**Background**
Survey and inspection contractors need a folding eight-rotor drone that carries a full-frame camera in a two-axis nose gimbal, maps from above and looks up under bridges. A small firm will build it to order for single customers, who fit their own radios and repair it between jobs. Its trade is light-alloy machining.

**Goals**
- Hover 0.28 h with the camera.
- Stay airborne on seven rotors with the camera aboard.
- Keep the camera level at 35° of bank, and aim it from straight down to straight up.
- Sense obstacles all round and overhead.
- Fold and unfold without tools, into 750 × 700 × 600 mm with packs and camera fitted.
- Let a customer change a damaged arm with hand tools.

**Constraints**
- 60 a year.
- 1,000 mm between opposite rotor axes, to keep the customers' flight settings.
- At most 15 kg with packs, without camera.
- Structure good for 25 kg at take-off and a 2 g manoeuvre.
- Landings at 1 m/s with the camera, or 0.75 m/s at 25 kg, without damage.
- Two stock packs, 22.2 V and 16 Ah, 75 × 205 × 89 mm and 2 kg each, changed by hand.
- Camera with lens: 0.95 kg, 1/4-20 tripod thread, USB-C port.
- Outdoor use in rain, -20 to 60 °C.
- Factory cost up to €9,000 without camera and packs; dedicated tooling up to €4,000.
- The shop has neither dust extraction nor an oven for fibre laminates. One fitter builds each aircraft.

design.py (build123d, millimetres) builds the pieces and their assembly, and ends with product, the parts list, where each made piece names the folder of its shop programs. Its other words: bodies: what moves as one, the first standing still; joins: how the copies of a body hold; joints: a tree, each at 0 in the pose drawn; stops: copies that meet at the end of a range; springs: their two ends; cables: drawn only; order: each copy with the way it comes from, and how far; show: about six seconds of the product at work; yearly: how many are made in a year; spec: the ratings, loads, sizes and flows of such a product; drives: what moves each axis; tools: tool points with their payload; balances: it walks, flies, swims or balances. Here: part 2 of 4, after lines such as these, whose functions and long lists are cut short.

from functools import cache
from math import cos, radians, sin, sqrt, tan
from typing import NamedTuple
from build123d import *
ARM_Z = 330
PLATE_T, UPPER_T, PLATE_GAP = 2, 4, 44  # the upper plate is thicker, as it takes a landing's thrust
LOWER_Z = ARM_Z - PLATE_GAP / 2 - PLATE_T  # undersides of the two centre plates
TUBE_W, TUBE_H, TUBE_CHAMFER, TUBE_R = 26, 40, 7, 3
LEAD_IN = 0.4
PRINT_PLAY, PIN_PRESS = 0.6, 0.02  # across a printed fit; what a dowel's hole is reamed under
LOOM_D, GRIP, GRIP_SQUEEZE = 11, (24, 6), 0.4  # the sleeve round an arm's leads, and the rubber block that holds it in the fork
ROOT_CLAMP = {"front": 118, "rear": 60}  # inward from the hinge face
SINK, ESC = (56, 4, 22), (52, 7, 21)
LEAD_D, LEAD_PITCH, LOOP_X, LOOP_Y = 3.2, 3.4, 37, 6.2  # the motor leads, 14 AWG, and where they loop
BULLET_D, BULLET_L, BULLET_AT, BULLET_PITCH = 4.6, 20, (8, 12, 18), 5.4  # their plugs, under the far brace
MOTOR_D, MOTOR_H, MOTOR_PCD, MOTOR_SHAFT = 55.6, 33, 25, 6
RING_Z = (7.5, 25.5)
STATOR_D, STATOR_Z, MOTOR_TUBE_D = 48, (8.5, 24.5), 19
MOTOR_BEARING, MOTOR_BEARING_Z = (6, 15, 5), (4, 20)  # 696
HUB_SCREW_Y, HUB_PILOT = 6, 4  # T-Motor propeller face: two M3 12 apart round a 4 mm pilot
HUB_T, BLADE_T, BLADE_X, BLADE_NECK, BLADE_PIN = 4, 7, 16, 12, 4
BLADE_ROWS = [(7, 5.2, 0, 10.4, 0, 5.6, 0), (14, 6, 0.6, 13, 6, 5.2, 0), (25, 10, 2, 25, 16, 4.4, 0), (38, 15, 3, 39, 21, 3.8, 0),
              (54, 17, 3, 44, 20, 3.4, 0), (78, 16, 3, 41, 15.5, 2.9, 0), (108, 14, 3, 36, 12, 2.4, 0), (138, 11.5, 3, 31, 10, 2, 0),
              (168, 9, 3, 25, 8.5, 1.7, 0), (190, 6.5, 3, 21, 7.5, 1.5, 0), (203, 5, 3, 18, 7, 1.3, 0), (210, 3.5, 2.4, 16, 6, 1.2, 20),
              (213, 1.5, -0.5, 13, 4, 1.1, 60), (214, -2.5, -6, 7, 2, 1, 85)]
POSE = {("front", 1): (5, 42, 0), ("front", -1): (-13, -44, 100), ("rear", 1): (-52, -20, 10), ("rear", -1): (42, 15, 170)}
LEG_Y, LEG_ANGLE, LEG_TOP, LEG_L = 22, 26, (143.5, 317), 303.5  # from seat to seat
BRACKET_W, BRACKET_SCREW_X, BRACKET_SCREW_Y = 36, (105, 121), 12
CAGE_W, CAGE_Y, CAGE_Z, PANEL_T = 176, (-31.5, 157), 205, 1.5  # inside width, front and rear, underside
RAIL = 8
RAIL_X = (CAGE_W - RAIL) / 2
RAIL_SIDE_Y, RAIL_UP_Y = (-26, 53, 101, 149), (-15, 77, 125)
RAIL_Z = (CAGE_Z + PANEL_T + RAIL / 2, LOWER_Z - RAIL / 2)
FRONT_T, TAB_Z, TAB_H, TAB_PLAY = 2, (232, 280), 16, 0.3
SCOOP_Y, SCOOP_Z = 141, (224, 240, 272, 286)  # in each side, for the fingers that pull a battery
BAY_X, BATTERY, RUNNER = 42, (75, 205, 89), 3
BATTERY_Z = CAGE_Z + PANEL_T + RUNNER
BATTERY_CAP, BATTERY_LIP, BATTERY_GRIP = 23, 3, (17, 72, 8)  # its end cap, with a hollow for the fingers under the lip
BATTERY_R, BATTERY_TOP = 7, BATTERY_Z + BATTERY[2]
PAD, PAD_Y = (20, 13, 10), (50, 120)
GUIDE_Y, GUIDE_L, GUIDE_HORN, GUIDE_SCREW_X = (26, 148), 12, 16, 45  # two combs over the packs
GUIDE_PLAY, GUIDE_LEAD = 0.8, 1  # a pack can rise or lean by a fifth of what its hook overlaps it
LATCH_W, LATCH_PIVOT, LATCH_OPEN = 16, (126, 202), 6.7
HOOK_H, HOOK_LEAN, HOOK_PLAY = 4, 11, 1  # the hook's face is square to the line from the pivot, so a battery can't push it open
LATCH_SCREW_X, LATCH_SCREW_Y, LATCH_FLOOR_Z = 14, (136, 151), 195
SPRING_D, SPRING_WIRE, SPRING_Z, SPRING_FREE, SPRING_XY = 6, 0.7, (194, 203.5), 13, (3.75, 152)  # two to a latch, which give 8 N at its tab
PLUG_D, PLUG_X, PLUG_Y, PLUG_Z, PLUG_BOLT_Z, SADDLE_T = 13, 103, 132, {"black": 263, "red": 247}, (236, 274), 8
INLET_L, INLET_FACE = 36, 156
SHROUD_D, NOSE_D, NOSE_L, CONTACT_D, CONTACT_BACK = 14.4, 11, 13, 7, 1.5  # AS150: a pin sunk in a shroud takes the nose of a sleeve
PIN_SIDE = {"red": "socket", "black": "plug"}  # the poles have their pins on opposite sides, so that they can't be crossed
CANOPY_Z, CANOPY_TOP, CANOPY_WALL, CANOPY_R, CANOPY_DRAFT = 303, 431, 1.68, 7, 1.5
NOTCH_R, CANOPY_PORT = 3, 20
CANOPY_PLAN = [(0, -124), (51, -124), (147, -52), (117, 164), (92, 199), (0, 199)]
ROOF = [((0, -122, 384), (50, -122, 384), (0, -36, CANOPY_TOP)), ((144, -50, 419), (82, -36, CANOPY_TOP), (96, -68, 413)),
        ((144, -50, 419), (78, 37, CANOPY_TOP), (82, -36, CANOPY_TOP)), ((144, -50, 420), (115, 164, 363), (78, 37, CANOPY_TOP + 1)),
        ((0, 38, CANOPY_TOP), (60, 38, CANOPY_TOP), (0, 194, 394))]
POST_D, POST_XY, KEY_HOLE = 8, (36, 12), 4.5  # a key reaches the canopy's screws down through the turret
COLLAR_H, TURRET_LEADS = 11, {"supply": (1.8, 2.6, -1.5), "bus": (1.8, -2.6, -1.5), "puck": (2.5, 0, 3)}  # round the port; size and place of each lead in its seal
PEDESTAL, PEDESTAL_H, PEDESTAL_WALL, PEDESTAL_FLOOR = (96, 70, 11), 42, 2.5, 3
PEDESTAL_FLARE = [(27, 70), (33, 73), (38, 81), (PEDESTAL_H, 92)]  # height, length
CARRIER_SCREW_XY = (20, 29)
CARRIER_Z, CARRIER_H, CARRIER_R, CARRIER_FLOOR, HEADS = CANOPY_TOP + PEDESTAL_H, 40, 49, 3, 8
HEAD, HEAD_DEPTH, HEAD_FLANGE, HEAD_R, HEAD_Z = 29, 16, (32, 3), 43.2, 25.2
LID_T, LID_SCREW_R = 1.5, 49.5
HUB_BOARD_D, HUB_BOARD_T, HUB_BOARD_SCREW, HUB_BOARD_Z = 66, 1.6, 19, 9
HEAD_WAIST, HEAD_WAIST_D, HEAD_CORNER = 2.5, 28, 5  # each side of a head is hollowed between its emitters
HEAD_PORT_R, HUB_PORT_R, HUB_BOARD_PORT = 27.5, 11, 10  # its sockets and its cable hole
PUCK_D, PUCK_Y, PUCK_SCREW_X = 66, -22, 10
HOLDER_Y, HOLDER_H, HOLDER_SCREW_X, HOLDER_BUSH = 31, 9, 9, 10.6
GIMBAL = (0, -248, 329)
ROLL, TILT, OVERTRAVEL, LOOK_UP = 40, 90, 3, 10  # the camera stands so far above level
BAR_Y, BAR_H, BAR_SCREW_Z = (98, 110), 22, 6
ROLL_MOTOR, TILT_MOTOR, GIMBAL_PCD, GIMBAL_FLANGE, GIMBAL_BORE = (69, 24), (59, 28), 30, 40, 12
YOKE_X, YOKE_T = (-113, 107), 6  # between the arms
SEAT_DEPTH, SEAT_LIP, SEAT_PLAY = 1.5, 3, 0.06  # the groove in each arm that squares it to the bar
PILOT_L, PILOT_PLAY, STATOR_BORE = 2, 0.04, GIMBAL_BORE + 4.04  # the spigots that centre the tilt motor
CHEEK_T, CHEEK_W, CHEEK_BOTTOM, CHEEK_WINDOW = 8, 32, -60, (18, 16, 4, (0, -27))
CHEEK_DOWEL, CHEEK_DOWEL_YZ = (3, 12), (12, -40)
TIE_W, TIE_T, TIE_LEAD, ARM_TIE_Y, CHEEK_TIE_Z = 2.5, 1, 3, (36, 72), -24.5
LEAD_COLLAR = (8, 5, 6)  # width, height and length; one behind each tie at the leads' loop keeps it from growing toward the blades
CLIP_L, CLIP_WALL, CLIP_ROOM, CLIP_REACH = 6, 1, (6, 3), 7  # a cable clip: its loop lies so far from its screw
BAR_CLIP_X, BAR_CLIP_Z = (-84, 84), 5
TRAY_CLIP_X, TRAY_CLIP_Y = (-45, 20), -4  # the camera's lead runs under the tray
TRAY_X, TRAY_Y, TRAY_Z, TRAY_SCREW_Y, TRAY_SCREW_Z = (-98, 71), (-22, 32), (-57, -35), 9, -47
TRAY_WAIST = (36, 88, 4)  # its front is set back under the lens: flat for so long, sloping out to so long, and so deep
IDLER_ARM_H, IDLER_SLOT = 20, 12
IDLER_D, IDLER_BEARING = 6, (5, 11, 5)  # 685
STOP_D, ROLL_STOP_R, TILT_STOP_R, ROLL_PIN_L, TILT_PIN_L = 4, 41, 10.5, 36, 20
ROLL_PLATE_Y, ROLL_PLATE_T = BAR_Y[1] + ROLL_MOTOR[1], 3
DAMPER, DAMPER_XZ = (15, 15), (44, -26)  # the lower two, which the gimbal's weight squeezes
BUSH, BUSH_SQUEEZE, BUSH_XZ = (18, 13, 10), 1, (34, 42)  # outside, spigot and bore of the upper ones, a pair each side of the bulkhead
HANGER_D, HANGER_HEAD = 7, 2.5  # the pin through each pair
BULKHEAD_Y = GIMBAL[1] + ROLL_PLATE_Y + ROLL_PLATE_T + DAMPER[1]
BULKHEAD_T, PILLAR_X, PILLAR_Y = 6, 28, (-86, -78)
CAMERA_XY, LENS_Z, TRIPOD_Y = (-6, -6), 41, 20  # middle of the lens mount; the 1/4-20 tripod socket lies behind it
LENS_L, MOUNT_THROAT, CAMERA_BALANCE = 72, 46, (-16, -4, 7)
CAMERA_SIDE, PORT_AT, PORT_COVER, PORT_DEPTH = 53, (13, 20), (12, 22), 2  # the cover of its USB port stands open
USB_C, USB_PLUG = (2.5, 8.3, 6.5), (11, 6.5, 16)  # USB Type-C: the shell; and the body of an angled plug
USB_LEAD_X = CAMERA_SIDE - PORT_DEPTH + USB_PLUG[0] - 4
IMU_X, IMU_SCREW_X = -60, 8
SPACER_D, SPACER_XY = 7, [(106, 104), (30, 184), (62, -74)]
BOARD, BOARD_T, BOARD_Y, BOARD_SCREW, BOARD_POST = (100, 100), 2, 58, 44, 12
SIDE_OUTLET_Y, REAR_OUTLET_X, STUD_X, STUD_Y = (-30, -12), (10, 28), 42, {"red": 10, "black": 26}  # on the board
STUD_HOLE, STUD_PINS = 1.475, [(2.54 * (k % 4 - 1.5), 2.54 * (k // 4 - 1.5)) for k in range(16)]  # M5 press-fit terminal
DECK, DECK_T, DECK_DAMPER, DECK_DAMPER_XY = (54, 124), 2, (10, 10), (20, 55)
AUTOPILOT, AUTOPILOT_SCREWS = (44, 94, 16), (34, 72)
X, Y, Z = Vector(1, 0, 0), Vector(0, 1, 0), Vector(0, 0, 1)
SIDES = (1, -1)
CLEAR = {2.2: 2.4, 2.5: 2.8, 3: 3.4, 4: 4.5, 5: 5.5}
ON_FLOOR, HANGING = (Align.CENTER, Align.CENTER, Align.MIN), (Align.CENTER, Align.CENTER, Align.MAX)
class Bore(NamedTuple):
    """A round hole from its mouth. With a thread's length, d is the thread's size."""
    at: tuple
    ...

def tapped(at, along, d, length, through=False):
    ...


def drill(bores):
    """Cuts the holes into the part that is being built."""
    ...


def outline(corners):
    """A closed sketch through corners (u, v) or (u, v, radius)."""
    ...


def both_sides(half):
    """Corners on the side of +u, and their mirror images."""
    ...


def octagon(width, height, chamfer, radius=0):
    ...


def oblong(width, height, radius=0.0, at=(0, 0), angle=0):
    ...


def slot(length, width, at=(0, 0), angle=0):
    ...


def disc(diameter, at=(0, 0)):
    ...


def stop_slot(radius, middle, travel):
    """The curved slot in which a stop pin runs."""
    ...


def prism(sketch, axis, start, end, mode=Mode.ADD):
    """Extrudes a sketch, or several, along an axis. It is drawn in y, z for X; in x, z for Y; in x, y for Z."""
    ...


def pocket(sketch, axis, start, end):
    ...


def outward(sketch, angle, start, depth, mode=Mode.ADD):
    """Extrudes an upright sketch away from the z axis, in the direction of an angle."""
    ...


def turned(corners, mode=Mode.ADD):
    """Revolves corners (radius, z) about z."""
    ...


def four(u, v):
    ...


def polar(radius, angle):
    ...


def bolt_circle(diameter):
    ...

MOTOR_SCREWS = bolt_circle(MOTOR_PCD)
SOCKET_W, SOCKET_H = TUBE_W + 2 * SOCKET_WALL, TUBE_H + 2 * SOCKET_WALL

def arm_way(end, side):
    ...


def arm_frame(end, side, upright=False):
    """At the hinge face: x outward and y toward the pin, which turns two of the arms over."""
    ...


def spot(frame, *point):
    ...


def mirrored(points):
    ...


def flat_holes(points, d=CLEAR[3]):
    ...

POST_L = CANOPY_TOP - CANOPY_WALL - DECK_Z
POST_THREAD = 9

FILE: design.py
def pillar(diameter, length):
    with BuildPart() as post:
        Cylinder(diameter / 2, length, align=ON_FLOOR)
        chamfer(post.edges().filter_by(GeomType.CIRCLE), LEAD_IN)
        drill([tapped((0, 0, 0), Z, 3, POST_THREAD), tapped((0, 0, length), -Z, 3, POST_THREAD)])
    return post.part


@cache
def make_spacer():
    return pillar(SPACER_D, PLATE_GAP)


@cache
def make_canopy_post():
    return pillar(POST_D, POST_L)


@cache
def make_autopilot_deck():
    with BuildPart() as deck:
        prism(oblong(*DECK, 6), "Z", 0, DECK_T)
        pocket(flat_holes(four(*DECK_DAMPER_XY) + four(AUTOPILOT_SCREWS[0] / 2, AUTOPILOT_SCREWS[1] / 2)) + [oblong(24, 56, 6)], "Z", 0, DECK_T)
    return deck.part


@cache
def make_power_board():
    with BuildPart() as board:
        prism(oblong(*BOARD, 4), "Z", 0, BOARD_T)
        pocket(flat_holes(four(BOARD_SCREW, BOARD_SCREW), 3.2), "Z", 0, BOARD_T)
        pocket(flat_holes(mirrored([(STUD_X + u, y + v) for y in STUD_Y.values() for u, v in STUD_PINS]), STUD_HOLE), "Z", 0, BOARD_T)
    return board.part


# ================================================================ battery cage
RAIL_HOLES = [tapped((RAIL / 2, y, 0), -X, 3, RAIL, through=True) for y in RAIL_SIDE_Y] + [tapped((0, y, RAIL / 2), -Z, 3, RAIL, through=True) for y in RAIL_UP_Y]
LATCH_SCREWS = [(s * LATCH_SCREW_X, y) for s in SIDES for y in LATCH_SCREW_Y]
CHEVRON_Z, CHEVRON_RIB, CHEVRON_H = 254.5, 7, 24


@cache
def make_cage_rail():
    with BuildPart() as rail:
        prism(oblong(RAIL, RAIL), "Y", *CAGE_Y)
        drill(RAIL_HOLES)
    return rail.part


def chevron(apex, lean, width):
    """Two slanting slots that open from the apex toward lean."""
    return [outline([(apex + u, CHEVRON_Z + s * (CHEVRON_RIB / 2 + v), 0.8) for u, v in ((0, 0), (width, 0), (width + lean, CHEVRON_H), (lean, CHEVRON_H))]) for s in SIDES]


@cache
def make_cage_side():
    with BuildPart() as side:
        front = CAGE_Y[0] - FRONT_T - 3
        scoop = [(y, z, 6) for y, z in zip((CAGE_Y[1], SCOOP_Y, SCOOP_Y, CAGE_Y[1]), SCOOP_Z)]
        prism(outline([(front, CAGE_Z, 1), (CAGE_Y[1], CAGE_Z, 1), *scoop, (CAGE_Y[1], LOWER_Z, 1), (front, LOWER_Z, 1)]), "X", 0, PANEL_T)
        pocket([s for k in range(7) for s in chevron(-21 + 19.5 * k, 22, 7)], "X", 0, PANEL_T)
        pocket(flat_holes([(y, z) for y in RAIL_SIDE_Y for z in RAIL_Z] + [(PLUG_Y, z) for z in PLUG_BOLT_Z]), "X", 0, PANEL_T)
        pocket([oblong(FRONT_T + TAB_PLAY, TAB_H + TAB_PLAY, at=(CAGE_Y[0] - FRONT_T / 2, z)) for z in TAB_Z], "X", 0, PANEL_T)
    return side.part


@cache
def make_cage_front():
    with BuildPart() as front:
        prism([oblong(CAGE_W - TAB_PLAY, LOWER_Z - CAGE_Z - 1, at=(0, (LOWER_Z + CAGE_Z) / 2))] + [oblong(CAGE_W + 2 * FRONT_T, TAB_H, at=(0, z)) for z in TAB_Z], "Y", -FRONT_T, 0)
        pocket([slit for k in range(4) for s in SIDES for slit in chevron(s * (6 + 15 * k), s * 16, s * 8)], "Y", -FRONT_T, 0)
    return front.part


@cache
def make_cage_floor():
    with BuildPart() as floor:
        prism(oblong(CAGE_W, CAGE_Y[1] - CAGE_Y[0], 1, (0, sum(CAGE_Y) / 2)), "Z", 0, PANEL_T)
        for s in SIDES:  # a lattice of six triangles under each battery
            corners = [[(a * u, b * v) for u, v in ((7, 62), (26, 62), (26, 12))] for a, b in four(1, 1)] + [[(-19, b * 5), (19, b * 5), (0, b * 60)] for b in SIDES]
            pocket([outline([(s * BAY_X + u, BOARD_Y + v, 1.2) for u, v in c]) for c in corners], "Z", 0, PANEL_T)
        pocket(flat_holes([(x, y) for x in (-RAIL_X, 0, RAIL_X) for y in RAIL_UP_Y] + [(s * BAY_X + x, y) for s in SIDES for x, y in LATCH_SCREWS]), "Z", 0, PANEL_T)
    return floor.part


@cache
def make_battery_pad():
    """Soft sponge, 30 kPa when squeezed by a quarter: two of these keep a battery from rattling under its guides"""
    with BuildPart() as pad:
        prism(oblong(*PAD[:2], 5), "Z", -PAD[2], 0)
    return pad.part


@cache
def make_battery_guide():
    """Under the lower plate, between the upper rails: it shuts both bays at the top, so that a pack can neither rise over its hook nor lean"""
    width, _, height = BATTERY
    with BuildPart() as guide:
        prism([oblong(CAGE_W - 2 * RAIL - PRINT_PLAY, RAIL, at=(0, -RAIL / 2)), oblong(BAY_X, GUIDE_HORN, at=(0, -GUIDE_HORN / 2))], "Y", -GUIDE_L / 2, GUIDE_L / 2)
        stations = [(s * (GUIDE_L / 2 - y), GUIDE_PLAY + GUIDE_LEAD - y) for s, y in ((-1, 0), (-1, GUIDE_LEAD), (1, GUIDE_LEAD), (1, 0))]
        for s in SIDES:
            middle = s * BAY_X, BATTERY_TOP - LOWER_Z - height / 2
            loft([Plane.XZ.offset(y) * oblong(width + 2 * gap, height + 2 * gap, BATTERY_R + gap, middle) for y, gap in stations], ruled=True, mode=Mode.SUBTRACT)
        pocket(flat_holes(mirrored([(GUIDE_SCREW_X, 0)]), 1.7), "Z", -RAIL, 0)
    return guide.part


LATCH_PIN = (3, 24)
LATCH_CHEEK = LATCH_PIN[1] / 2
LATCH_SPRINGS, SPRING_SEAT = mirrored([SPRING_XY]), SPRING_D + 0.5
LATCH_BRACKET_HOLES = [tapped((*p, CAGE_Z), -Z, 3, 7) for p in LATCH_SCREWS] + [Bore((*p, LATCH_FLOOR_Z), -Z, SPRING_SEAT, LATCH_FLOOR_Z - SPRING_Z[0], through=False) for p in LATCH_SPRINGS]
LATCH_BRACKET_PIN = Bore((LATCH_CHEEK, *LATCH_PIVOT), -X, LATCH_PIN[0] - PIN_PRESS, LATCH_PIN[1], ream=True)
LATCH_PIVOT_HOLE = Bore((LATCH_W / 2, *LATCH_PIVOT), -X, 3.1, LATCH_W)
LATCH_UNDER = CAGE_Z - 6
LATCH_SPRING_HOLES = [Bore((*p, LATCH_UNDER), Z, SPRING_SEAT, SPRING_Z[1] - LATCH_UNDER, through=False) for p in LATCH_SPRINGS]
BATTERY_REAR = CAGE_Y[0] + BATTERY[1]


@cache
def make_latch_bracket():
    with BuildPart() as bracket:
        prism(outline(both_sides([(LATCH_CHEEK, 121, 1), (LATCH_CHEEK, 131, 3.2), (18.5, 131, 2), (18.5, 160, 2)])), "Z", SPRING_Z[0] - 1.5, CAGE_Z)
        pocket(oblong(LATCH_W + 0.4, 60, at=(0, 140)), "Z", LATCH_FLOOR_Z, CAGE_Z)
        drill([*LATCH_BRACKET_HOLES, LATCH_BRACKET_PIN])
    return bracket.part


@cache
def make_battery_latch():
    """A battery rides over its ramp going in; a thumb on the tab lets it out."""
    with BuildPart() as latch:
        hook, top = BATTERY_REAR + HOOK_PLAY, BATTERY_Z + HOOK_H
        root = hook + (top - CAGE_Z) * tan(radians(HOOK_LEAN))
        prism([disc(6, LATCH_PIVOT), outline([(LATCH_PIVOT[0], LATCH_UNDER), (hook + 14, LATCH_UNDER, 1), (hook + 14, 204, 1), (hook + 9.5, 204, 2.5), (hook + 2, top, 1), (hook, top), (root, CAGE_Z, 2.2), (LATCH_PIVOT[0], CAGE_Z)])],
              "X", -LATCH_W / 2, LATCH_W / 2)
        drill([LATCH_PIVOT_HOLE, *LATCH_SPRING_HOLES])
    return latch.part


@cache
def make_latch_spring():
    with BuildPart() as spring:
        turned([(SPRING_D / 2 - SPRING_WIRE, 0), (SPRING_D / 2, 0), (SPRING_D / 2, SPRING_Z[1] - SPRING_Z[0]), (SPRING_D / 2 - SPRING_WIRE, SPRING_Z[1] - SPRING_Z[0])])
    return spring.part


CAGE_OUT, SADDLE_GAP, CAP_EAR = CAGE_W / 2 + PANEL_T, 0.4, 5  # the bolts end 1 mm past their nuts, and 2 mm from a pack that leans as far as it can
PLUG_MID = sum(PLUG_BOLT_Z) / 2


def socket_seats():
    """Both halves of the holder for two battery sockets lie about x = 0 and z = 0."""
    pocket([disc(PLUG_D, (0, z - PLUG_MID)) for z in PLUG_Z.values()], "Y", -SADDLE_T, SADDLE_T)
    pocket(flat_holes([(0, z - PLUG_MID) for z in PLUG_BOLT_Z]), "X", -20, 20)


@cache
def make_socket_saddle():
    with BuildPart() as saddle:
        prism(outline([(CAGE_OUT - PLUG_X, -24), (-SADDLE_GAP, -24), (-SADDLE_GAP, 24), (CAGE_OUT - PLUG_X, 24)]), "Y", -SADDLE_T / 2, SADDLE_T / 2)
        pocket(oblong(8, 26, 1.5, (CAGE_OUT - PLUG_X, 0)), "Y", -SADDLE_T, SADDLE_T)
        socket_seats()
    return saddle.part


@cache
def make_socket_cap():
    with BuildPart() as cap:
        prism([outline([(SADDLE_GAP, -24), (CAP_EAR, -24, 1), (CAP_EAR, 24, 1), (SADDLE_GAP, 24)]), outline([(SADDLE_GAP, -16), (9, -16, 5), (9, 16, 5), (SADDLE_GAP, 16)])], "Y", -SADDLE_T / 2, SADDLE_T / 2)
        socket_seats()
    return cap.part


# ================================================================ canopy and turret
def canopy_facets():
    """A point of each face, and its outward normal."""
    facets = [(Vector(0, 0, CANOPY_TOP), Z)]
    for a, b in zip(CANOPY_PLAN, CANOPY_PLAN[1:]):
        out = Vector(b[1] - a[1], a[0] - b[0]).normalized()
        facets.append((Vector(*a, CANOPY_Z), (out + Z * tan(radians(CANOPY_DRAFT))).normalized()))
    for a, b, c in ([Vector(p) for p in points] for points in ROOF):
        normal = (b - a).cross(c - a).normalized()
        facets.append((a, normal if normal.Z > 0 else -normal))
    return facets + [(Vector(-p.X, p.Y, p.Z), Vector(-n.X, n.Y, n.Z)) for p, n in facets if abs(n.X) > 1e-6]


def canopy_body(inset):
    """The solid inside the canopy's skin, less inset all round, with rounded edges."""
    with BuildPart() as body:
        with Locations((0, 0, CANOPY_Z - 20)):
            Box(500, 500, 200, align=ON_FLOOR)
        for point, normal in canopy_facets():
            split(bisect_by=Plane(point - normal * CANOPY_R, z_dir=normal), keep=Keep.BOTTOM)
        offset(amount=CANOPY_R - inset, kind=Kind.ARC)
    return body.part


NOTCH_REACH = 60
CANOPY_HOLES = [Bore((*p, CANOPY_TOP), -Z, d, CANOPY_WALL + 1) for p, d in [(p, CLEAR[3]) for p in four(*POST_XY)] + [((0, 0), CANOPY_PORT)]]


def canopy_notches():
    """For the arms, the leg fittings and the roll motor: an upright plane on the floor inside the wall, looking out, and the section."""
    low, side, top = CANOPY_Z - 20, TUBE_W / 2 + 1, ARM_Z + TUBE_H / 2 + 1
    arm = [(side, low), (side, top - 7.5, NOTCH_R), (side - 7.5, top, NOTCH_R)]
    leg = [(SOCKET_H / 2 + 1, low), (SOCKET_H / 2 + 1, 318, NOTCH_R), (BRACKET_W / 2 + 1, 318), (BRACKET_W / 2 + 1, 345, NOTCH_R)]
    notches = [(spot(arm_frame(end, s), -ROOT_CLAMP[end], 0, 0), arm_way(end, s), arm) for end, s in POSE]
    notches += [(Vector(s * 120, LEG_Y), s * X, leg) for s in SIDES] + [(Vector(0, -112), -Y, [(45, low), (45, GIMBAL[2] + 39, 24)])]
    return [(Plane((at.X, at.Y, 0), x_dir=Z.cross(way), z_dir=way), outline(both_sides(half))) for at, way, half in notches]


@cache
def make_canopy():
    skin, room = canopy_body(0), canopy_body(CANOPY_WALL)
    with BuildPart() as canopy:
        add(skin)
        add(room, mode=Mode.SUBTRACT)
        split(bisect_by=Plane.XY.offset(CANOPY_Z), keep=Keep.TOP)
        for plane, section in canopy_notches():
            extrude((plane * section).faces(), NOTCH_REACH, dir=plane.z_dir, mode=Mode.SUBTRACT)
        drill(CANOPY_HOLES)  # under the pedestal
    return canopy.part


def pedestal_body(inset):
    width, length, corner = PEDESTAL
    section = lambda z, long: Pos(0, 0, z) * octagon(width - 2 * inset, long - 2 * inset, corner + (long - length) / 2 - 0.6 * inset)
    with BuildPart() as body:
        loft([section(PEDESTAL_FLOOR if inset else 0, length), section(*PEDESTAL_FLARE[0])], ruled=True)
        loft([section(z, long - (long - length) * 0.12 * inset) for z, long in PEDESTAL_FLARE])
    return body.part


@cache
def make_pedestal():
    """Bedded on the canopy in sealant. Rain that gets into the turret runs out at its foot, and a collar with a seal keeps it from the port."""
    skin, room = pedestal_body(0), pedestal_body(PEDESTAL_WALL)
    with BuildPart() as pedestal:
        add(skin)
        add(room, mode=Mode.SUBTRACT)
        prism([oblong(8, 9, 3, p) for p in four(*CARRIER_SCREW_XY)], "Z", 1, PEDESTAL_H)
        pocket(flat_holes(four(*CARRIER_SCREW_XY), 2.3), "Z", PEDESTAL_H - 10, PEDESTAL_H)
        prism(flat_holes(four(*POST_XY), 9.5), "Z", 1, PEDESTAL_H)  # wells that keep the canopy's screws when they are undone
        pocket(flat_holes(four(*POST_XY), 6.6), "Z", PEDESTAL_FLOOR, PEDESTAL_H)
        prism(disc(CANOPY_PORT + 4), "Z", 1, COLLAR_H)
        drains = [oblong(2.5, 4, at=(x, 1.35 * y)) for x, y in four(*POST_XY)] + [oblong(6, 8, at=(s * 31, PEDESTAL[1] / 2)) for s in SIDES]
        pocket(drains, "Z", PEDESTAL_FLOOR, PEDESTAL_FLOOR + 3)  # of the wells, and through the rear wall
        pocket(flat_holes(four(*POST_XY)) + [disc(CANOPY_PORT)], "Z", 0, COLLAR_H)
    return pedestal.part


def eight_sided(apothem, radius=0):
    return octagon(2 * apothem, 2 * apothem, apothem * (2 - sqrt(2)), radius)


HEAD_ANGLES = [360 / HEADS * k for k in range(HEADS)]
LID_SCREWS = four(*polar(LID_SCREW_R, 180 / HEADS))
HUB_BOARD_SCREWS = [polar(HUB_BOARD_SCREW, a) for a in HEAD_ANGLES[::2]]


@cache
def make_sensor_carrier():
    """The heads slide down into its slots, and the turret plate shuts them in."""
    with BuildPart() as carrier:
        sill, wall = HEAD_Z - HEAD / 2, HEAD_R - PRINT_PLAY / 2
        prism([eight_sided(CARRIER_R - 3, 3)], "Z", 0, sill - 3)
        prism(eight_sided(CARRIER_R, 3), "Z", sill - 3, CARRIER_H)
        pocket(eight_sided(wall - 2), "Z", CARRIER_FLOOR, CARRIER_H)
        window = oblong(HEAD + PRINT_PLAY, 2 * HEAD, HEAD_CORNER, (0, sill - PRINT_PLAY / 2 + HEAD)) - disc(HEAD_WAIST_D - PRINT_PLAY, (0, sill + HEAD_WAIST - HEAD_WAIST_D / 2))  # its sill follows the head
        for angle in HEAD_ANGLES:
            turn = Rot(0, 0, angle)
            pocket(turn * oblong(HEAD_FLANGE[1] + PRINT_PLAY, HEAD_FLANGE[0] + PRINT_PLAY, at=(HEAD_R + HEAD_FLANGE[1] / 2, 0)), "Z", sill, CARRIER_H)
            outward(window, angle, HEAD_R + HEAD_FLANGE[1], 5, Mode.SUBTRACT)
            pocket(turn * oblong(5, 14, at=(wall - 1, 0)), "Z", HEAD_Z - 7, CARRIER_H)  # for the head's plug
            corner = Rot(0, 0, angle + 180 / HEADS)
            for low, high in ((-13, -8), (-5, 5), (8, 13)):
                pocket(corner * oblong(4, 3, at=(CARRIER_R + 4.5, 0)), "Z", HEAD_Z + low, HEAD_Z + high)
        bow = oblong(30, sill - 3, at=(0, (sill - 3) / 2)) & disc(24, (0, 12))
        for angle in HEAD_ANGLES[::2]:  # lugs round the foot
            outward(bow, angle - 180 / HEADS, CARRIER_R - 4.5, 7)
            outward(bow & disc(20, (0, 12)), angle - 180 / HEADS, CARRIER_R - 1.5, 4, Mode.SUBTRACT)
        prism(flat_holes(HUB_BOARD_SCREWS, 6), "Z", CARRIER_FLOOR, HUB_BOARD_Z)
        pocket(flat_holes(HUB_BOARD_SCREWS, 1.7), "Z", 1.5, HUB_BOARD_Z)
        pocket(flat_holes(LID_SCREWS, 1.7), "Z", CARRIER_H - 7, CARRIER_H)
        pocket(flat_holes(four(*CARRIER_SCREW_XY)) + [disc(CANOPY_PORT)], "Z", 0, CARRIER_FLOOR)
        pocket(flat_holes(four(*POST_XY), KEY_HOLE), "Z", 0, CARRIER_FLOOR)  # they drain it too
    return carrier.part


PUCK_SCREWS, HOLDER_SCREWS = mirrored([(PUCK_SCREW_X, PUCK_Y)]), mirrored([(HOLDER_SCREW_X, HOLDER_Y)])
PUCK_LEAD_HOLE = (0, PUCK_Y + 9)


@cache
def make_turret_plate():
    with BuildPart() as lid:
        prism(eight_sided(CARRIER_R, 3), "Z", 0, LID_T)
        pocket(flat_holes(LID_SCREWS + HOLDER_SCREWS, CLEAR[2.2]) + flat_holes(PUCK_SCREWS) + [disc(8, PUCK_LEAD_HOLE), disc(HOLDER_BUSH + PRINT_PLAY, (0, HOLDER_Y))], "Z", 0, LID_T)
        pocket(flat_holes(four(*POST_XY), KEY_HOLE), "Z", 0, LID_T)
    return lid.part


@cache
def make_sensor_holder():
    """Two clips snap over the flange of the head that looks up."""
    with BuildPart() as holder:
        inner, catch = (HEAD_FLANGE[0] + PRINT_PLAY) / 2, HOLDER_H + HEAD_FLANGE[1] + PRINT_PLAY / 2
        prism(oblong(HEAD_FLANGE[0] - 1, HEAD + 3, 2), "Z", 0, HOLDER_H + 1.5)
        pocket(oblong(40, HEAD + PRINT_PLAY), "Z", HOLDER_H, HOLDER_H + 2)
        prism(outline(both_sides([(inner + 1.5, 0), (inner + 1.2, catch + 3), (inner + 0.4, catch + 3), (inner - 0.95, catch + 0.5), (inner - 0.95, catch), (inner, catch), (inner, 1.5)])), "Y", -7, 7)
        prism(disc(HOLDER_BUSH), "Z", -LID_T - 1, 0)  # lines the plate's cable hole
        pocket(disc(8), "Z", -LID_T - 1, HOLDER_H)
        pocket(flat_holes(mirrored([(HOLDER_SCREW_X, 0)]), 1.7), "Z", 0, 7)
    return holder.part


@cache
def make_sensor_hub():
    with BuildPart() as board:
        prism(disc(HUB_BOARD_D), "Z", 0, HUB_BOARD_T)
        pocket(flat_holes(HUB_BOARD_SCREWS, CLEAR[2.2]) + [disc(HUB_BOARD_PORT)], "Z", 0, HUB_BOARD_T)
    return board.part


# ================================================================ gimbal
GIMBAL_SCREWS = bolt_circle(GIMBAL_PCD)
BAR_MID = sum(BAR_Y) / 2
BAR_FACE_HOLES = [Bore((x, BAR_Y[0], z), Y, CLEAR[3], BAR_Y[1] - BAR_Y[0]) for x, z in GIMBAL_SCREWS]
BAR_PIN_HOLE = Bore((ROLL_STOP_R, BAR_Y[1], 0), -Y, STOP_D - PIN_PRESS, BAR_Y[1] - BAR_Y[0], ream=True)
BAR_CLIP_HOLES = [tapped((x, BAR_Y[0], BAR_CLIP_Z), Y, 2.5, 3, through=True) for x in BAR_CLIP_X]
BAR_X, ARM_BACK = (YOKE_X[0] - SEAT_DEPTH, YOKE_X[1] + SEAT_DEPTH), BAR_Y[1] + SEAT_LIP
BAR_END_HOLES = [tapped((x, BAR_MID, s * BAR_SCREW_Z), way * X, 3, 9) for x, way in zip(BAR_X, SIDES) for s in SIDES]
ARM_END = [(BAR_MID, s * BAR_SCREW_Z) for s in SIDES]
MOTOR_ARM_HOLES = [Bore((YOKE_T, *p), -X, CLEAR[3], YOKE_T) for p in GIMBAL_SCREWS + ARM_END]
IDLER_ARM_HOLES = [Bore((0, *p), -X, CLEAR[3], YOKE_T) for p in ARM_END] + [Bore((0, 0, 0), -X, 9, YOKE_T)]
IDLER_SEAT = Bore((0, 0, 0), -X, IDLER_BEARING[1] - 0.01, IDLER_BEARING[2], through=False, ream=True)
CHEEK_FOOT = [(s * TRAY_SCREW_Y, TRAY_SCREW_Z) for s in SIDES]
CHEEK_DOWELS = mirrored([CHEEK_DOWEL_YZ])
CHEEK_HOLES = [Bore((CHEEK_T, *p), -X, CLEAR[3], CHEEK_T) for p in CHEEK_FOOT] + [Bore((CHEEK_T, *p), -X, CHEEK_DOWEL[0] + PIN_PRESS, CHEEK_T, ream=True) for p in CHEEK_DOWELS]
MOTOR_CHEEK_HOLES = CHEEK_HOLES + [Bore((CHEEK_T, *p), -X, CLEAR[3], CHEEK_T) for p in GIMBAL_SCREWS]
IDLER_CHEEK_HOLES = CHEEK_HOLES + [Bore((CHEEK_T, 0, 0), -X, IDLER_D, CHEEK_T, ream=True), Bore((CHEEK_T, -TILT_STOP_R, 0), -X, STOP_D - PIN_PRESS, CHEEK_T, ream=True)]
TRAY_TOP_T, TRIPOD = 4, (CAMERA_XY[0], CAMERA_XY[1] + TRIPOD_Y)
TRAY_END_HOLES = [tapped((x, *p), way * X, 3, 7) for x, way in zip(TRAY_X, SIDES) for p in CHEEK_FOOT]
TRAY_DOWEL_HOLES = [Bore((x, *p), way * X, CHEEK_DOWEL[0] - PIN_PRESS, CHEEK_DOWEL[1] / 2 + 1, through=False, ream=True) for x, way in zip(TRAY_X, SIDES) for p in CHEEK_DOWELS]
TRIM_SCREWS = [(x + way * 5.5, y) for x, way in zip(TRAY_X, SIDES) for y in (-18, 0)]  # for washers that trim the balance
TRAY_TRIM_HOLES = [tapped((*p, TRAY_Z[1]), -Z, 2.5, 7) for p in TRIM_SCREWS]
IMU_SCREWS = [(IMU_X + s * IMU_SCREW_X, 5) for s in SIDES]
TRAY_CLIP_SCREWS = [(x, TRAY_CLIP_Y) for x in TRAY_CLIP_X]
TRAY_TOP_HOLES = [tapped((*p, TRAY_Z[1]), -Z, 2.5, TRAY_TOP_T, through=True) for p in IMU_SCREWS + TRAY_CLIP_SCREWS]
DAMPERS, BUSHES = mirrored([DAMPER_XZ]), mirrored([BUSH_XZ])
BULKHEAD_FACE_HOLES = [tapped((x, BULKHEAD_Y, GIMBAL[2] + z), Y, 4, BULKHEAD_T, through=True) for x, z in DAMPERS]
PILLAR_HOLES = [tapped((x, y, ARM_Z + s * PLATE_GAP / 2), -s * Z, 3, 7) for x, s in four(PILLAR_X, 1) for y in PILLAR_Y]

@cache
def make_yoke_bar():
    with BuildPart() as bar:
        prism([oblong(BAR_X[1] - BAR_X[0], BAR_H, at=(sum(BAR_X) / 2, 0)), disc(42)], "Y", *BAR_Y)
        fillet([e for e in bar.edges().filter_by(Axis.Y) if 10 < abs(e.center().X) < 20], 6)
        pocket([slot(44, 15, (72, 0)), slot(76, 15, (-62, 0))], "Y", BAR_Y[0] + 3, BAR_Y[1])  # from behind
        pocket(disc(GIMBAL_BORE), "Y", *BAR_Y)
        drill([*BAR_FACE_HOLES, BAR_PIN_HOLE, *BAR_END_HOLES, *BAR_CLIP_HOLES])
    return bar.part


def bar_seat(start, end):
    pocket(oblong(BAR_Y[1] - BAR_Y[0] + SEAT_PLAY, 2 * BAR_H, at=(BAR_MID, 0)), "X", start, end)


@cache
def make_motor_arm():
    with BuildPart() as arm:
        prism([disc(GIMBAL_FLANGE), outline([(0, -15), (ARM_BACK, -BAR_H / 2, 2), (ARM_BACK, BAR_H / 2, 2), (0, 15)])], "X", 0, YOKE_T)
        fillet([e for e in arm.edges().filter_by(Axis.X) if 10 < e.center().Y < 18], 8)
        prism(disc(STATOR_BORE - PILOT_PLAY), "X", -PILOT_L, 0)
        chamfer(arm.faces().sort_by(Axis.X)[0].edges(), LEAD_IN)
        bar_seat(0, SEAT_DEPTH)
        pocket(slot(66, 15, (60, 0)), "X", 0, YOKE_T - 2.5)
        drill(MOTOR_ARM_HOLES)
    return arm.part


@cache
def make_idler_arm():
    with BuildPart() as arm:
        prism([disc(30), oblong(ARM_BACK, IDLER_ARM_H, 2, (ARM_BACK / 2, 0))], "X", -YOKE_T, 0)
        fillet([e for e in arm.edges().filter_by(Axis.X) if 8 < e.center().Y < 14], 8)
        pocket([slot(34, IDLER_SLOT, (y, 0)) for y in (38, 77)] + [stop_slot(TILT_STOP_R, 180, TILT)], "X", -YOKE_T, 0)
        bar_seat(-SEAT_DEPTH, 0)
        drill([*IDLER_ARM_HOLES, IDLER_SEAT])
    return arm.part


def cheek(head):
    """A side of the cradle; two dowels set it to the tray."""
    prism([disc(head), outline(both_sides([(CHEEK_W / 2, CHEEK_BOTTOM, 3), (CHEEK_W / 2, 0)]))], "X", 0, CHEEK_T)
    pocket(oblong(*CHEEK_WINDOW), "X", 0, CHEEK_T)


@cache
def make_motor_cheek():
    with BuildPart() as side:
        cheek(GIMBAL_FLANGE)
        fillet([e for e in side.edges().filter_by(Axis.X) if abs(e.center().Z + 12) < 0.1 and abs(e.center().Y) > 15], 8)
        prism(disc(GIMBAL_BORE - PILOT_PLAY), "X", CHEEK_T, CHEEK_T + PILOT_L)
        chamfer(side.faces().sort_by(Axis.X)[-1].edges(), LEAD_IN)
        drill(MOTOR_CHEEK_HOLES)
    return side.part


@cache
def make_idler_cheek():
    with BuildPart() as side:
        cheek(CHEEK_W)
        drill(IDLER_CHEEK_HOLES)
    return side.part


IDLER_GAP = TRAY_X[0] - CHEEK_T - YOKE_X[0]
IDLER_END = IDLER_GAP + IDLER_BEARING[2]
IDLER_R, JOURNAL_R = (IDLER_D + 0.028) / 2, (IDLER_BEARING[0] - 0.02) / 2
IDLER_PROFILE = [(0, -CHEEK_T), (2.7, -CHEEK_T), (IDLER_R, 0.8 - CHEEK_T), (IDLER_R, 0), (4.5, 0), (4.5, IDLER_GAP - 1),
                 (JOURNAL_R, IDLER_GAP - 1), (JOURNAL_R, IDLER_END), (2.2, IDLER_END + 0.5), (0, IDLER_END + 0.5)]


@cache
def make_idler_pin():
    """Pressed into the cheek up to its collar. The tilt motor sets the cradle's place, and the bearing floats on the journal"""
    with BuildPart() as pin:
        turned(IDLER_PROFILE)
    return pin.part


def tray_plan(ends, sides, radius):
    """The tray's outline, less so much at its ends and its sides."""
    (flat, sloping, deep), front, back = TRAY_WAIST, TRAY_Y[0] + sides, TRAY_Y[1] - sides
    waist = [(CAMERA_XY[0] + x / 2, front + y, 8) for x, y in ((-sloping, 0), (-flat, deep), (flat, deep), (sloping, 0))]
    return outline([(TRAY_X[0] + ends, back, radius), (TRAY_X[0] + ends, front, radius), *waist, (TRAY_X[1] - ends, front, radius), (TRAY_X[1] - ends, back, radius)])


@cache
def make_camera_tray():
    with BuildPart() as tray:
        prism(tray_plan(0, 0, 2), "Z", *TRAY_Z)
        pocket(tray_plan(11, 2.5, 6.5), "Z", TRAY_Z[0], TRAY_Z[1] - TRAY_TOP_T)
        prism(oblong(18, 3, 1, (CAMERA_XY[0] + 44, CAMERA_XY[1] - 1.6)), "Z", TRAY_Z[1], TRAY_Z[1] + 2)  # keeps the camera from turning
        pocket([slot(18, 6.6, TRIPOD, 90), oblong(22, 36, 6.5, (-30, 5))], "Z", *TRAY_Z)
        pocket(oblong(48, 24, 6.5, (34, 12)), "Z", *TRAY_Z)  # the camera's lead comes up through its end
        drill(TRAY_END_HOLES + TRAY_DOWEL_HOLES + TRAY_TOP_HOLES + TRAY_TRIM_HOLES)
    return tray.part


ROLL_LEAD_R = 18  # where the roll motor's lead leaves its back


def damper_plate(z):
    """The outline of the two plates that the dampers lie between."""
    (x0, z0), (x1, z1) = DAMPER_XZ, BUSH_XZ
    return outline(both_sides([(x0 + 8, z + z0 - 8, 8), (x0 + 8, z + 18, 8), (x1 + 8, z + z1 + 10, 9)]))


@cache
def make_roll_plate():
    """It carries the roll motor on the dampers"""
    with BuildPart() as plate:
        prism(damper_plate(0), "Y", 0, ROLL_PLATE_T)
        pocket(flat_holes(GIMBAL_SCREWS) + flat_holes(DAMPERS + BUSHES, CLEAR[4]) + [stop_slot(ROLL_STOP_R, 0, ROLL), oblong(22, 26, 6, (-34, 0)), oblong(40, 14, 6, (0, 38))], "Y", 0, ROLL_PLATE_T)
        pocket([disc(STATOR_BORE), slot(ROLL_LEAD_R + 9, 9, (0, ROLL_LEAD_R / 2), 90)], "Y", 0, ROLL_PLATE_T)  # for the leads in the shaft, and for the motor's own
    return plate.part


@cache
def make_bulkhead():
    """Screwed between the centre plates by its two pillars"""
    with BuildPart() as wall:
        back = BULKHEAD_Y + BULKHEAD_T
        prism(damper_plate(GIMBAL[2]), "Y", BULKHEAD_Y, back)
        prism([oblong(8, PLATE_GAP, 1, (s * PILLAR_X, ARM_Z)) for s in SIDES], "Y", back, PILLAR_Y[1] + 4)
        windows = [oblong(44, 52, 6, (0, GIMBAL[2])), oblong(40, 14, 6, (0, GIMBAL[2] + 39))] + [oblong(12, 30, 5.5, (s * 41, GIMBAL[2])) for s in SIDES]
        pocket(windows + flat_holes([(x, GIMBAL[2] + z) for x, z in BUSHES], BUSH[1]), "Y", BULKHEAD_Y, back)
        drill(BULKHEAD_FACE_HOLES + PILLAR_HOLES)
    return wall.part


HANGER_L, HANGER_THREAD = 2 * DAMPER[1] + BULKHEAD_T, 8
HANGER_PROFILE = [(0, HANGER_L), (HANGER_D / 2 - LEAD_IN, HANGER_L), (HANGER_D / 2, HANGER_L - LEAD_IN), (HANGER_D / 2, 0), (BUSH[0] / 2, 0), (BUSH[0] / 2, -HANGER_HEAD), (0, -HANGER_HEAD)]
HANGER_SPANNER_HOLES = [Bore((s * 6.5, 0, -HANGER_HEAD), Z, 2.5, HANGER_HEAD) for s in SIDES]


@cache
def make_hanger_pin():
    """Screwed to the roll plate through a pair of bushes, so that the rubber is only ever squeezed; its head can't pass the bulkhead, and holds the gimbal if the rubber fails"""
    with BuildPart() as pin:
        turned(HANGER_PROFILE)
        drill([tapped((0, 0, HANGER_L), -Z, 4, HANGER_THREAD), *HANGER_SPANNER_HOLES])
    return pin.part


# ================================================================ bought: rotor drive
MOTOR_BASE_HOLES = [tapped((*p, 0), Z, 3, 6.5, through=True) for p in MOTOR_SCREWS]
BELL_HOLES = [tapped((0, s * HUB_SCREW_Y, MOTOR_H), -Z, 3, 5, through=True) for s in SIDES]


def rim_vents(heights):
    for z in heights:
        with Locations((0, 0, z)), PolarLocations(MOTOR_D / 2, 10):
            Box(6, 11, 1.1, mode=Mode.SUBTRACT)


@cache
def make_motor_base():
    with BuildPart() as base:
        r, seat = MOTOR_D / 2, MOTOR_BEARING[1] / 2
        low, high = MOTOR_BEARING_Z[0] + MOTOR_BEARING[2], MOTOR_BEARING_Z[1]
        turned([(seat, 0), (r - 0.8, 0), (r, 0.8), (r, RING_Z[0] - 0.5), (r - 1.5, RING_Z[0] - 0.5), (r - 1.5, 1.8), (16, 1.8), (16, 6.5), (10.5, 6.5), (10.5, STATOR_Z[0]), (MOTOR_TUBE_D / 2, STATOR_Z[0]),
                (MOTOR_TUBE_D / 2, high + MOTOR_BEARING[2]), (seat, high + MOTOR_BEARING[2]), (seat, high), (seat - 1, high), (seat - 1, low), (seat, low)])
        rim_vents((2.9, 5.2))
        drill(MOTOR_BASE_HOLES)
    return base.part


@cache
def make_motor_stator():
    """24 wound teeth"""
    with BuildPart() as stator:
        turned([(MOTOR_TUBE_D / 2, STATOR_Z[0]), (15, STATOR_Z[0]), (15, STATOR_Z[1]), (MOTOR_TUBE_D / 2, STATOR_Z[1])])
        prism([Rot(0, 0, 15 * k) * outline([(14, -1.5), (STATOR_D / 2 - 0.15, -2.6), (STATOR_D / 2 - 0.15, 2.6), (14, 1.5)]) for k in range(24)], "Z", *STATOR_Z)
    return stator.part


def bearing_ring(bore, outside, width):
    with BuildPart() as ring:
        turned([(bore / 2, 0), (outside / 2, 0), (outside / 2, width), (bore / 2, width)])
    return ring.part


@cache
def make_motor_bearing():
    return bearing_ring(MOTOR_SHAFT + 0.02, *MOTOR_BEARING[1:])


@cache
def make_motor_bell():
    """With its shaft, and the retainer under the lower bearing."""
    with BuildPart() as bell:
        r, shaft, under = MOTOR_D / 2, MOTOR_SHAFT / 2, MOTOR_BEARING_Z[0] - 0.05
        over = MOTOR_BEARING_Z[1] + MOTOR_BEARING[2] + 0.05
        turned([(0, 2), (4.4, 2), (4.4, under), (shaft, under), (shaft, over), (4.4, over), (4.4, MOTOR_H - 5), (9, MOTOR_H - 5), (12, MOTOR_H - 2), (r - 1.5, MOTOR_H - 3), (r - 1.5, RING_Z[1]),
                (r, RING_Z[1]), (r, MOTOR_H - 1.4, 0.8), (12, MOTOR_H), (HUB_PILOT / 2, MOTOR_H), (HUB_PILOT / 2, MOTOR_H + 3), (0, MOTOR_H + 3)])
        rim_vents((27, 29.2))
        drill(BELL_HOLES)
    return bell.part


@cache
def make_motor_magnet_ring():
    with BuildPart() as ring:
        turned([(26.3, RING_Z[0]), (MOTOR_D / 2, RING_Z[0]), (MOTOR_D / 2, RING_Z[1]), (26.3, RING_Z[1])])
        prism([Rot(0, 0, 360 / 28 * k) * oblong(2.2, 4.6, at=(STATOR_D / 2 + 1.45, 0)) for k in range(28)], "Z", *STATOR_Z)
    return ring.part


@cache
def make_propeller_hub():
    with BuildPart() as hub:
        top = HUB_T + BLADE_T + 0.1
        plan = outline(both_sides([(8, -11.5, 6), (BLADE_X + 8, -5, 4), (BLADE_X + 8, 5, 4), (8, 11.5, 6)]))
        prism(plan, "Z", 0, HUB_T)
        prism(plan, "Z", top, top + 3)
        prism(flat_holes(mirrored([(BLADE_X, 0)]), BLADE_PIN) + flat_holes(four(BLADE_X - BLADE_NECK / 2 - 1.25, 8.5), 2.5), "Z", HUB_T, top)  # pivots and stops
        prism(flat_holes(mirrored([(BLADE_X, 0)]), 7), "Z", top + 3, top + 5)  # heads of the friction screws
        pocket([hexagon(1.7, (s * BLADE_X, 0)) for s in SIDES], "Z", top + 3.4, top + 5)
        pocket([oblong(12, 8.4, 3.5, (0, s * 5.4)) for s in SIDES], "Z", top, top + 3)
        pocket(flat_holes([(0, s * HUB_SCREW_Y) for s in SIDES], 3.2) + [disc(HUB_PILOT + 0.05)], "Z", 0, HUB_T)
    return hub.part


def hexagon(radius, at=(0, 0)):
    return outline([(at[0] + u, at[1] + v) for u, v in (polar(radius, 60 * k) for k in range(6))])


def aerofoil(x, y, z, chord, pitch, thick, droop):
    """A cambered section, from the trailing edge over the nose and back."""
    along, up = Vector(0, -cos(radians(pitch)), -sin(radians(pitch))), Vector(0, -sin(radians(pitch)), cos(radians(pitch)))
    along, up = (v.rotate(Axis.Y, droop) for v in (along, up))
    camber = 0.04 * chord * min(pitch / 8, 1)
    shape = [(1, 0.08), (0.8, 0.24), (0.55, 0.43), (0.3, 0.5), (0.12, 0.41), (0.03, 0.23)]
    points = [(u, v) for u, v in shape] + [(0, 0)] + [(u, -v) for u, v in shape[::-1]]
    points = [Vector(x, y, z) + along * (u * chord) + up * (v * thick + 4 * camber * u * (1 - u)) for u, v in points]
    return Face(Wire([Edge.make_spline(points, parameters=list(range(len(points)))), Edge.make_line(points[-1], points[0])]))


@cache
def make_ccw_blade():
    with BuildPart() as blade:
        loft([aerofoil(*row) for row in BLADE_ROWS])
        prism([disc(BLADE_NECK), oblong(11, BLADE_NECK, at=(5.5, 0))], "Z", -BLADE_T / 2, BLADE_T / 2)
        pocket(disc(BLADE_PIN + 0.05), "Z", -BLADE_T, BLADE_T)
    return blade.part


@cache
def make_cw_blade():
    return mirror(make_ccw_blade(), Plane.XZ)


@cache
def make_speed_controller():
    with BuildPart() as esc:
        prism(oblong(ESC[0], ESC[2], 2), "Y", -SINK[1] - ESC[1], -SINK[1])
    return esc.part


@cache
def make_lead_sleeve():
    with BuildPart() as sleeve:
        prism(slot(2 * LEAD_PITCH + LEAD_D + 1.4, LEAD_D + 1.4, angle=90), "Z", -11, 11)
        pocket(slot(2 * LEAD_PITCH + LEAD_D + 0.1, LEAD_D + 0.1, angle=90), "Z", -11, 11)
    return sleeve.part


@cache
def make_phase_plug():
    """A bullet and its sleeve, mated, each in heat-shrink."""
    with BuildPart() as plug:
        r, end = BULLET_D / 2, BULLET_L / 2
        turned([(0, -end), (r - 0.5, -end), (r, 2 - end), (r, -2.3), (r - 0.4, -2), (r, -1.7), (r, end - 2), (r - 0.5, end), (0, end)])
    return plug.part


# ================================================================ bought: gimbal drives and camera
def gimbal_motor_holes(z, way):
    return [tapped((*p, z), way * Z, 3, 6, through=True) for p in GIMBAL_SCREWS]


def gimbal_stator(diameter, height):
    """Base with its encoder, and the wound core that the bell runs round."""
    with BuildPart() as stator:
        r, bore = diameter / 2, STATOR_BORE / 2
        turned([(bore, 0), (r - 0.6, 0), (r, 0.6), (r, 8), (r - 4, 8), (r - 4, height - 7.5), (bore, height - 7.5)])
        pocket([oblong(6, 9, at=(s * r, 0)) for s in SIDES], "Z", 1.5, 6.5)  # its two sockets
        drill(gimbal_motor_holes(0, 1))
    return stator.part


def gimbal_rotor(diameter, height):
    """Bell with magnets, on its hollow shaft."""
    with BuildPart() as rotor:
        r, bore = diameter / 2, GIMBAL_BORE / 2
        turned([(bore, 3), (bore + 2, 3), (bore + 2, height - 7), (r - 3.6, height - 7), (r - 3.6, 8.5), (r, 8.5), (r, height - 2), (r - 2, height), (bore, height)])
        drill(gimbal_motor_holes(height, -1))
    return rotor.part


@cache
def make_roll_stator():
    return gimbal_stator(*ROLL_MOTOR)


@cache
def make_roll_rotor():
    return gimbal_rotor(*ROLL_MOTOR)


@cache
def make_tilt_stator():
    return gimbal_stator(*TILT_MOTOR)


@cache
def make_tilt_rotor():
    return gimbal_rotor(*TILT_MOTOR)


TRIPOD_HOLE = tapped((0, TRIPOD_Y, 0), Z, 6.35, 5.5, through=True)  # 1/4-20


@cache
def make_camera_body():
    """From the base, under the middle of the lens mount."""
    with BuildPart() as camera:
        prism(outline([(CAMERA_SIDE, 0, 5), (CAMERA_SIDE, 44, 5), (-75, 44, 8), (-75, -25, 13), (-44, -25, 12), (-40, 0, 4)]), "Z", 0, 75)
        fillet(camera.faces().sort_by(Axis.Z)[-1].edges(), 3.5)
        loft([Pos(0, 20.5, 70) * oblong(50, 48, 5), Pos(0, 21, 86) * oblong(40, 51, 5), Pos(0, 27, 96) * oblong(24, 38, 5)], ruled=True)  # viewfinder hump
        prism(oblong(20, 20, 1, (0, 32)), "Z", 96, 98)  # hot shoe
        prism(oblong(38, 27, 8, (0, 81)), "Y", 44, 58)  # eyecup
        prism(oblong(78, 54, 2, (9, 33)), "Y", 44, 48)  # screen
        prism(disc(62, (0, LENS_Z)), "Y", -4, 0)  # E-mount, with the groove of its bayonet
        pocket(disc(MOUNT_THROAT + 0.1, (0, LENS_Z)), "Y", -4, 2)
        pocket(disc(MOUNT_THROAT + 4, (0, LENS_Z)), "Y", -2, 2)
        for at, d, top in (((-34, 22), 20, 85), ((-64, 32), 16, 81), ((-48, 36), 12, 80), ((-59, -11), 12, 79)):  # dials and shutter button
            prism(disc(d, at), "Z", 70, top)
        prism(disc(16, (-59, -20)), "Z", 63, 67)
        prism([oblong(4, 7, 1.5, (x, 20)) for x in (54, -76)], "Z", 62, 69)  # strap lugs
        prism(disc(7, (-30, 18)), "Y", -1.5, 1)  # lens release
        pocket(disc(4, (-34, 64)), "Y", -1, 0.6)  # focus lamp
        for doors, x in (([(*PORT_COVER, (PORT_AT[0], 46)), (14, 48, (31, 33))], CAMERA_SIDE - 0.5), ([(26, 40, (17, 32))], -75)):  # seams of the port covers and of the card door
            pocket([oblong(w, h, 2, at) - oblong(w - 1.2, h - 1.2, 1.4, at) for w, h, at in doors], "X", x, x + 0.5)
        floor = CAMERA_SIDE - PORT_DEPTH
        pocket(oblong(*PORT_COVER, 2, PORT_AT), "X", floor, CAMERA_SIDE)
        pocket(slot(USB_C[1], USB_C[0], PORT_AT, 90), "X", floor - USB_C[2] - 0.2, floor)
        prism(oblong(PORT_COVER[0] + 1, PORT_COVER[1], 2, (CAMERA_SIDE + PORT_COVER[0] / 2 - 0.5, PORT_AT[1])), "Y", PORT_AT[0] + PORT_COVER[0] / 2, PORT_AT[0] + PORT_COVER[0] / 2 + PORT_DEPTH)  # the open cover
        drill([TRIPOD_HOLE])
    return camera.part


USB_DROP = USB_PLUG[2] / 2 + 6


@cache
def make_camera_plug():
    """Its shell points to -x, a little tight as the socket's springs hold it, and its lead leaves downward."""
    with BuildPart() as plug:
        prism(slot(USB_C[1] + 0.02, USB_C[0] + 0.02, angle=90), "X", -USB_C[2], 0)
        prism(oblong(*USB_PLUG[1:], 2.5), "X", 0, USB_PLUG[0])
        prism(disc(4.5, (USB_LEAD_X - CAMERA_SIDE + PORT_DEPTH, 0)), "Z", -USB_DROP, 0)
    return plug.part


@cache
def make_lens():
    with BuildPart() as lens:
        r = MOUNT_THROAT / 2
        turned([(0, -4), (r + 1.5, -4), (r + 1.5, -2), (r, -2), (r, 0), (30, 0), (30, 14), (31.5, 17), (31.5, 34), (32.5, 34), (32.5, 60), (31, 61), (31, LENS_L - 1), (30, LENS_L), (27.5, LENS_L), (27.5, LENS_L - 3), (23, LENS_L - 3),
                (20, LENS_L - 6), (14, LENS_L - 6), (14, LENS_L - 7), (15, LENS_L - 7), (15, LENS_L - 9), (0, LENS_L - 9)])
    return lens.part


@cache
def make_lens_glass():
    with BuildPart() as glass:
        with BuildSketch(Plane.XZ):
            with BuildLine():
                Polyline((0, 5), (0, 0), (15, 0), (15, 2), (14, 2))
                RadiusArc((14, 2), (0, 5), -35)
            make_face()
        revolve(axis=Axis.Z)
    return glass.part


@cache
def make_inertial_sensor():
    with BuildPart() as imu:
        prism(oblong(22, 18, 2), "Z", -2.5, 0)
        prism(oblong(9, 16, 1), "Z", -7, -2.5)
        pocket(flat_holes(mirrored([(IMU_SCREW_X, 0)]), CLEAR[2.5]), "Z", -3, 0)
    return imu.part


DAMPER_STUD = 6
DAMPER_HOLES = [tapped((0, 0, DAMPER[1]), -Z, 4, 5.5, through=True)]
DECK_DAMPER_HOLES = [tapped((0, 0, z), way * Z, 3, 4.5, through=True) for z, way in zip((0, DECK_DAMPER[1]), SIDES)]


def bobbin(diameter, height):
    r = diameter / 2
    turned([(0, 0), (r, 0), (r, 2), (r - 1.5, height / 2, 4), (r, height - 2), (r, height), (0, height)])


@cache
def make_gimbal_damper():
    with BuildPart() as damper:
        bobbin(*DAMPER)
        Cylinder(2, DAMPER_STUD, align=HANGING)
        drill(DAMPER_HOLES)
    return damper.part


@cache
def make_gimbal_bush():
    """From the bulkhead's face, before it is squeezed. The pin has room in its bore, and meets it only in a shock."""
    with BuildPart() as bush:
        outside, spigot, bore = (d / 2 for d in BUSH)
        top, foot = DAMPER[1] + BUSH_SQUEEZE, 0.2 - BULKHEAD_T / 2
        turned([(bore, foot), (spigot, foot), (spigot, 0), (outside, 0), (outside, top - 2), (outside - 1, top), (bore, top)])
    return bush.part


def cable_tie(width, height):
    """Drawn tight round a rail of that section, and the leads that lie on its +y side."""
    with BuildPart() as tie:
        prism([oblong(width + 2 * TIE_T, height + TIE_LEAD + 2 * TIE_T, TIE_T, (0, TIE_LEAD / 2)), oblong(4, 4, 0.5, (0, height / 2 + TIE_LEAD + 2))], "Z", -TIE_W / 2, TIE_W / 2)
        pocket(oblong(width, height + TIE_LEAD, at=(0, TIE_LEAD / 2)), "Z", -TIE_W, TIE_W)
    return tie.part


ARM_RAIL, CHEEK_RAIL = (IDLER_ARM_H - IDLER_SLOT) / 2, (CHEEK_W - CHEEK_WINDOW[0]) / 2


@cache
def make_yoke_tie():
    return cable_tie(YOKE_T, ARM_RAIL)


@cache
def make_cradle_tie():
    return cable_tie(CHEEK_T, CHEEK_RAIL)


@cache
def make_lead_collar():
    """Slit, and glued tight round the gimbal's two leads and to the metal under them, at y = 0"""
    wide, high, long = LEAD_COLLAR
    with BuildPart() as collar:
        prism(oblong(wide, high, 1, (0, high / 2)), "Z", 0, long)
        pocket([slot(2 * (TIE_LEAD - GRIP_SQUEEZE), TIE_LEAD - 2 * GRIP_SQUEEZE, (0, TIE_LEAD / 2)), oblong(1, TIE_LEAD)], "Z", 0, long)
    return collar.part


@cache
def make_cable_clip():
    """Its screw is on z, and the leads run along x."""
    with BuildPart() as clip:
        wide, high = CLIP_ROOM
        prism([oblong(2 * CLIP_REACH - wide, CLIP_WALL, at=(0, CLIP_WALL / 2)), oblong(wide + 2 * CLIP_WALL, high + CLIP_WALL, 0.8, (CLIP_REACH, (high + CLIP_WALL) / 2))], "X", -CLIP_L / 2, CLIP_L / 2)
        pocket(oblong(wide, 2 * high, 1, (CLIP_REACH, 0)), "X", -CLIP_L, CLIP_L)
        pocket(disc(CLEAR[2.5]), "Z", 0, CLIP_WALL)
    return clip.part


@cache
def make_deck_damper():
    with BuildPart() as damper:
        bobbin(*DECK_DAMPER)
        drill(DECK_DAMPER_HOLES)
    return damper.part


# ================================================================ bought: batteries, sensors and avionics
@cache
def make_battery():
    """From the middle of its front lower edge."""
    with BuildPart() as battery:
        width, length, height = BATTERY
        prism(oblong(width, height, BATTERY_R, (0, height / 2)), "Y", 0, length)
        for end, radius in ((0, 4), (-1, 1.2)):
            fillet(battery.faces().sort_by(Axis.Y)[end].edges(), radius)
        catch = [(length - 2, 0), (length + HOOK_H * tan(radians(HOOK_LEAN)), 0), (length, HOOK_H), (length - 2, HOOK_H)]
        prism(outline(catch), "X", -LATCH_W / 2 - 2, LATCH_W / 2 + 2)  # for the latch
        prism([oblong(6, length - 8, 2, (s * 29, length / 2)) for s in SIDES], "Z", -RUNNER, 1)
        pocket([disc(11, (0, 32))] + [oblong(8, 2, at=(0, 44 + 4 * k)) for k in range(4)], "Y", length - 0.6, length)  # button and charge lamps
        cap, (long, high, deep) = length - BATTERY_CAP, BATTERY_GRIP
        pocket(oblong(width + 2, height + 2, at=(0, height / 2 + 1.5)) - oblong(width - 1, height - 1, 6.5, (0, height / 2)), "Y", cap - 0.6, cap)  # seam of the cap
        for s in SIDES:
            pocket(oblong(cap - 5, 0.6, at=((cap + 5) / 2, height / 2)), "X", *sorted((s * width / 2, s * (width / 2 - 0.5))))  # and of the two shells
            pocket(oblong(long, high, 4, (length - BATTERY_LIP - long / 2, height / 2)), "X", *sorted((s * width / 2, s * (width / 2 - deep))))
    return battery.part


@cache
def make_battery_socket(colour):
    """Its mouth is at z = 0; the holder shuts round its waist."""
    with BuildPart() as socket:
        near, far = (PLUG_Y - INLET_FACE + s * (SADDLE_T / 2 + 0.1) for s in SIDES)
        r, nose, pin = SHROUD_D / 2, NOSE_D / 2, CONTACT_D / 2
        shrouded_pin = [(r, 0), (nose, 0), (nose, -NOSE_L), (pin, -NOSE_L), (pin, -CONTACT_BACK - 1), (pin - 0.5, -CONTACT_BACK), (0, -CONTACT_BACK)]
        sleeve = [(r, -NOSE_L), (nose - 0.05, -NOSE_L), (nose - 0.05, 0), (pin, 0), (pin, -NOSE_L), (0, -NOSE_L)]
        turned([(0, -INLET_L), (4.5, -INLET_L), (r, far - 2), (r, far), (PLUG_D / 2, far), (PLUG_D / 2, near), (r, near), *(shrouded_pin if PIN_SIDE[colour] == "socket" else sleeve)])
    return socket.part


PLUG_L = 24


@cache
def make_battery_plug(colour):
    """As it sits in its socket, on which its sprung contact is a little tight."""
    with BuildPart() as plug:
        r, nose, pin = SHROUD_D / 2, NOSE_D / 2, CONTACT_D / 2
        shrouded_pin = [(0, CONTACT_BACK - NOSE_L), (pin - 0.5, CONTACT_BACK - NOSE_L), (pin + 0.01, CONTACT_BACK + 1 - NOSE_L), (pin + 0.01, 0), (nose, 0), (nose, -NOSE_L), (r, -NOSE_L)]
        sleeve = [(0, 0), (pin - 0.01, 0), (pin - 0.01, -NOSE_L), (nose - 0.05, -NOSE_L), (nose - 0.05, 0), (r, 0)]
        turned([*(shrouded_pin if PIN_SIDE[colour] == "plug" else sleeve), (r, PLUG_L - 8), (4.5, PLUG_L), (0, PLUG_L)])
    return plug.part
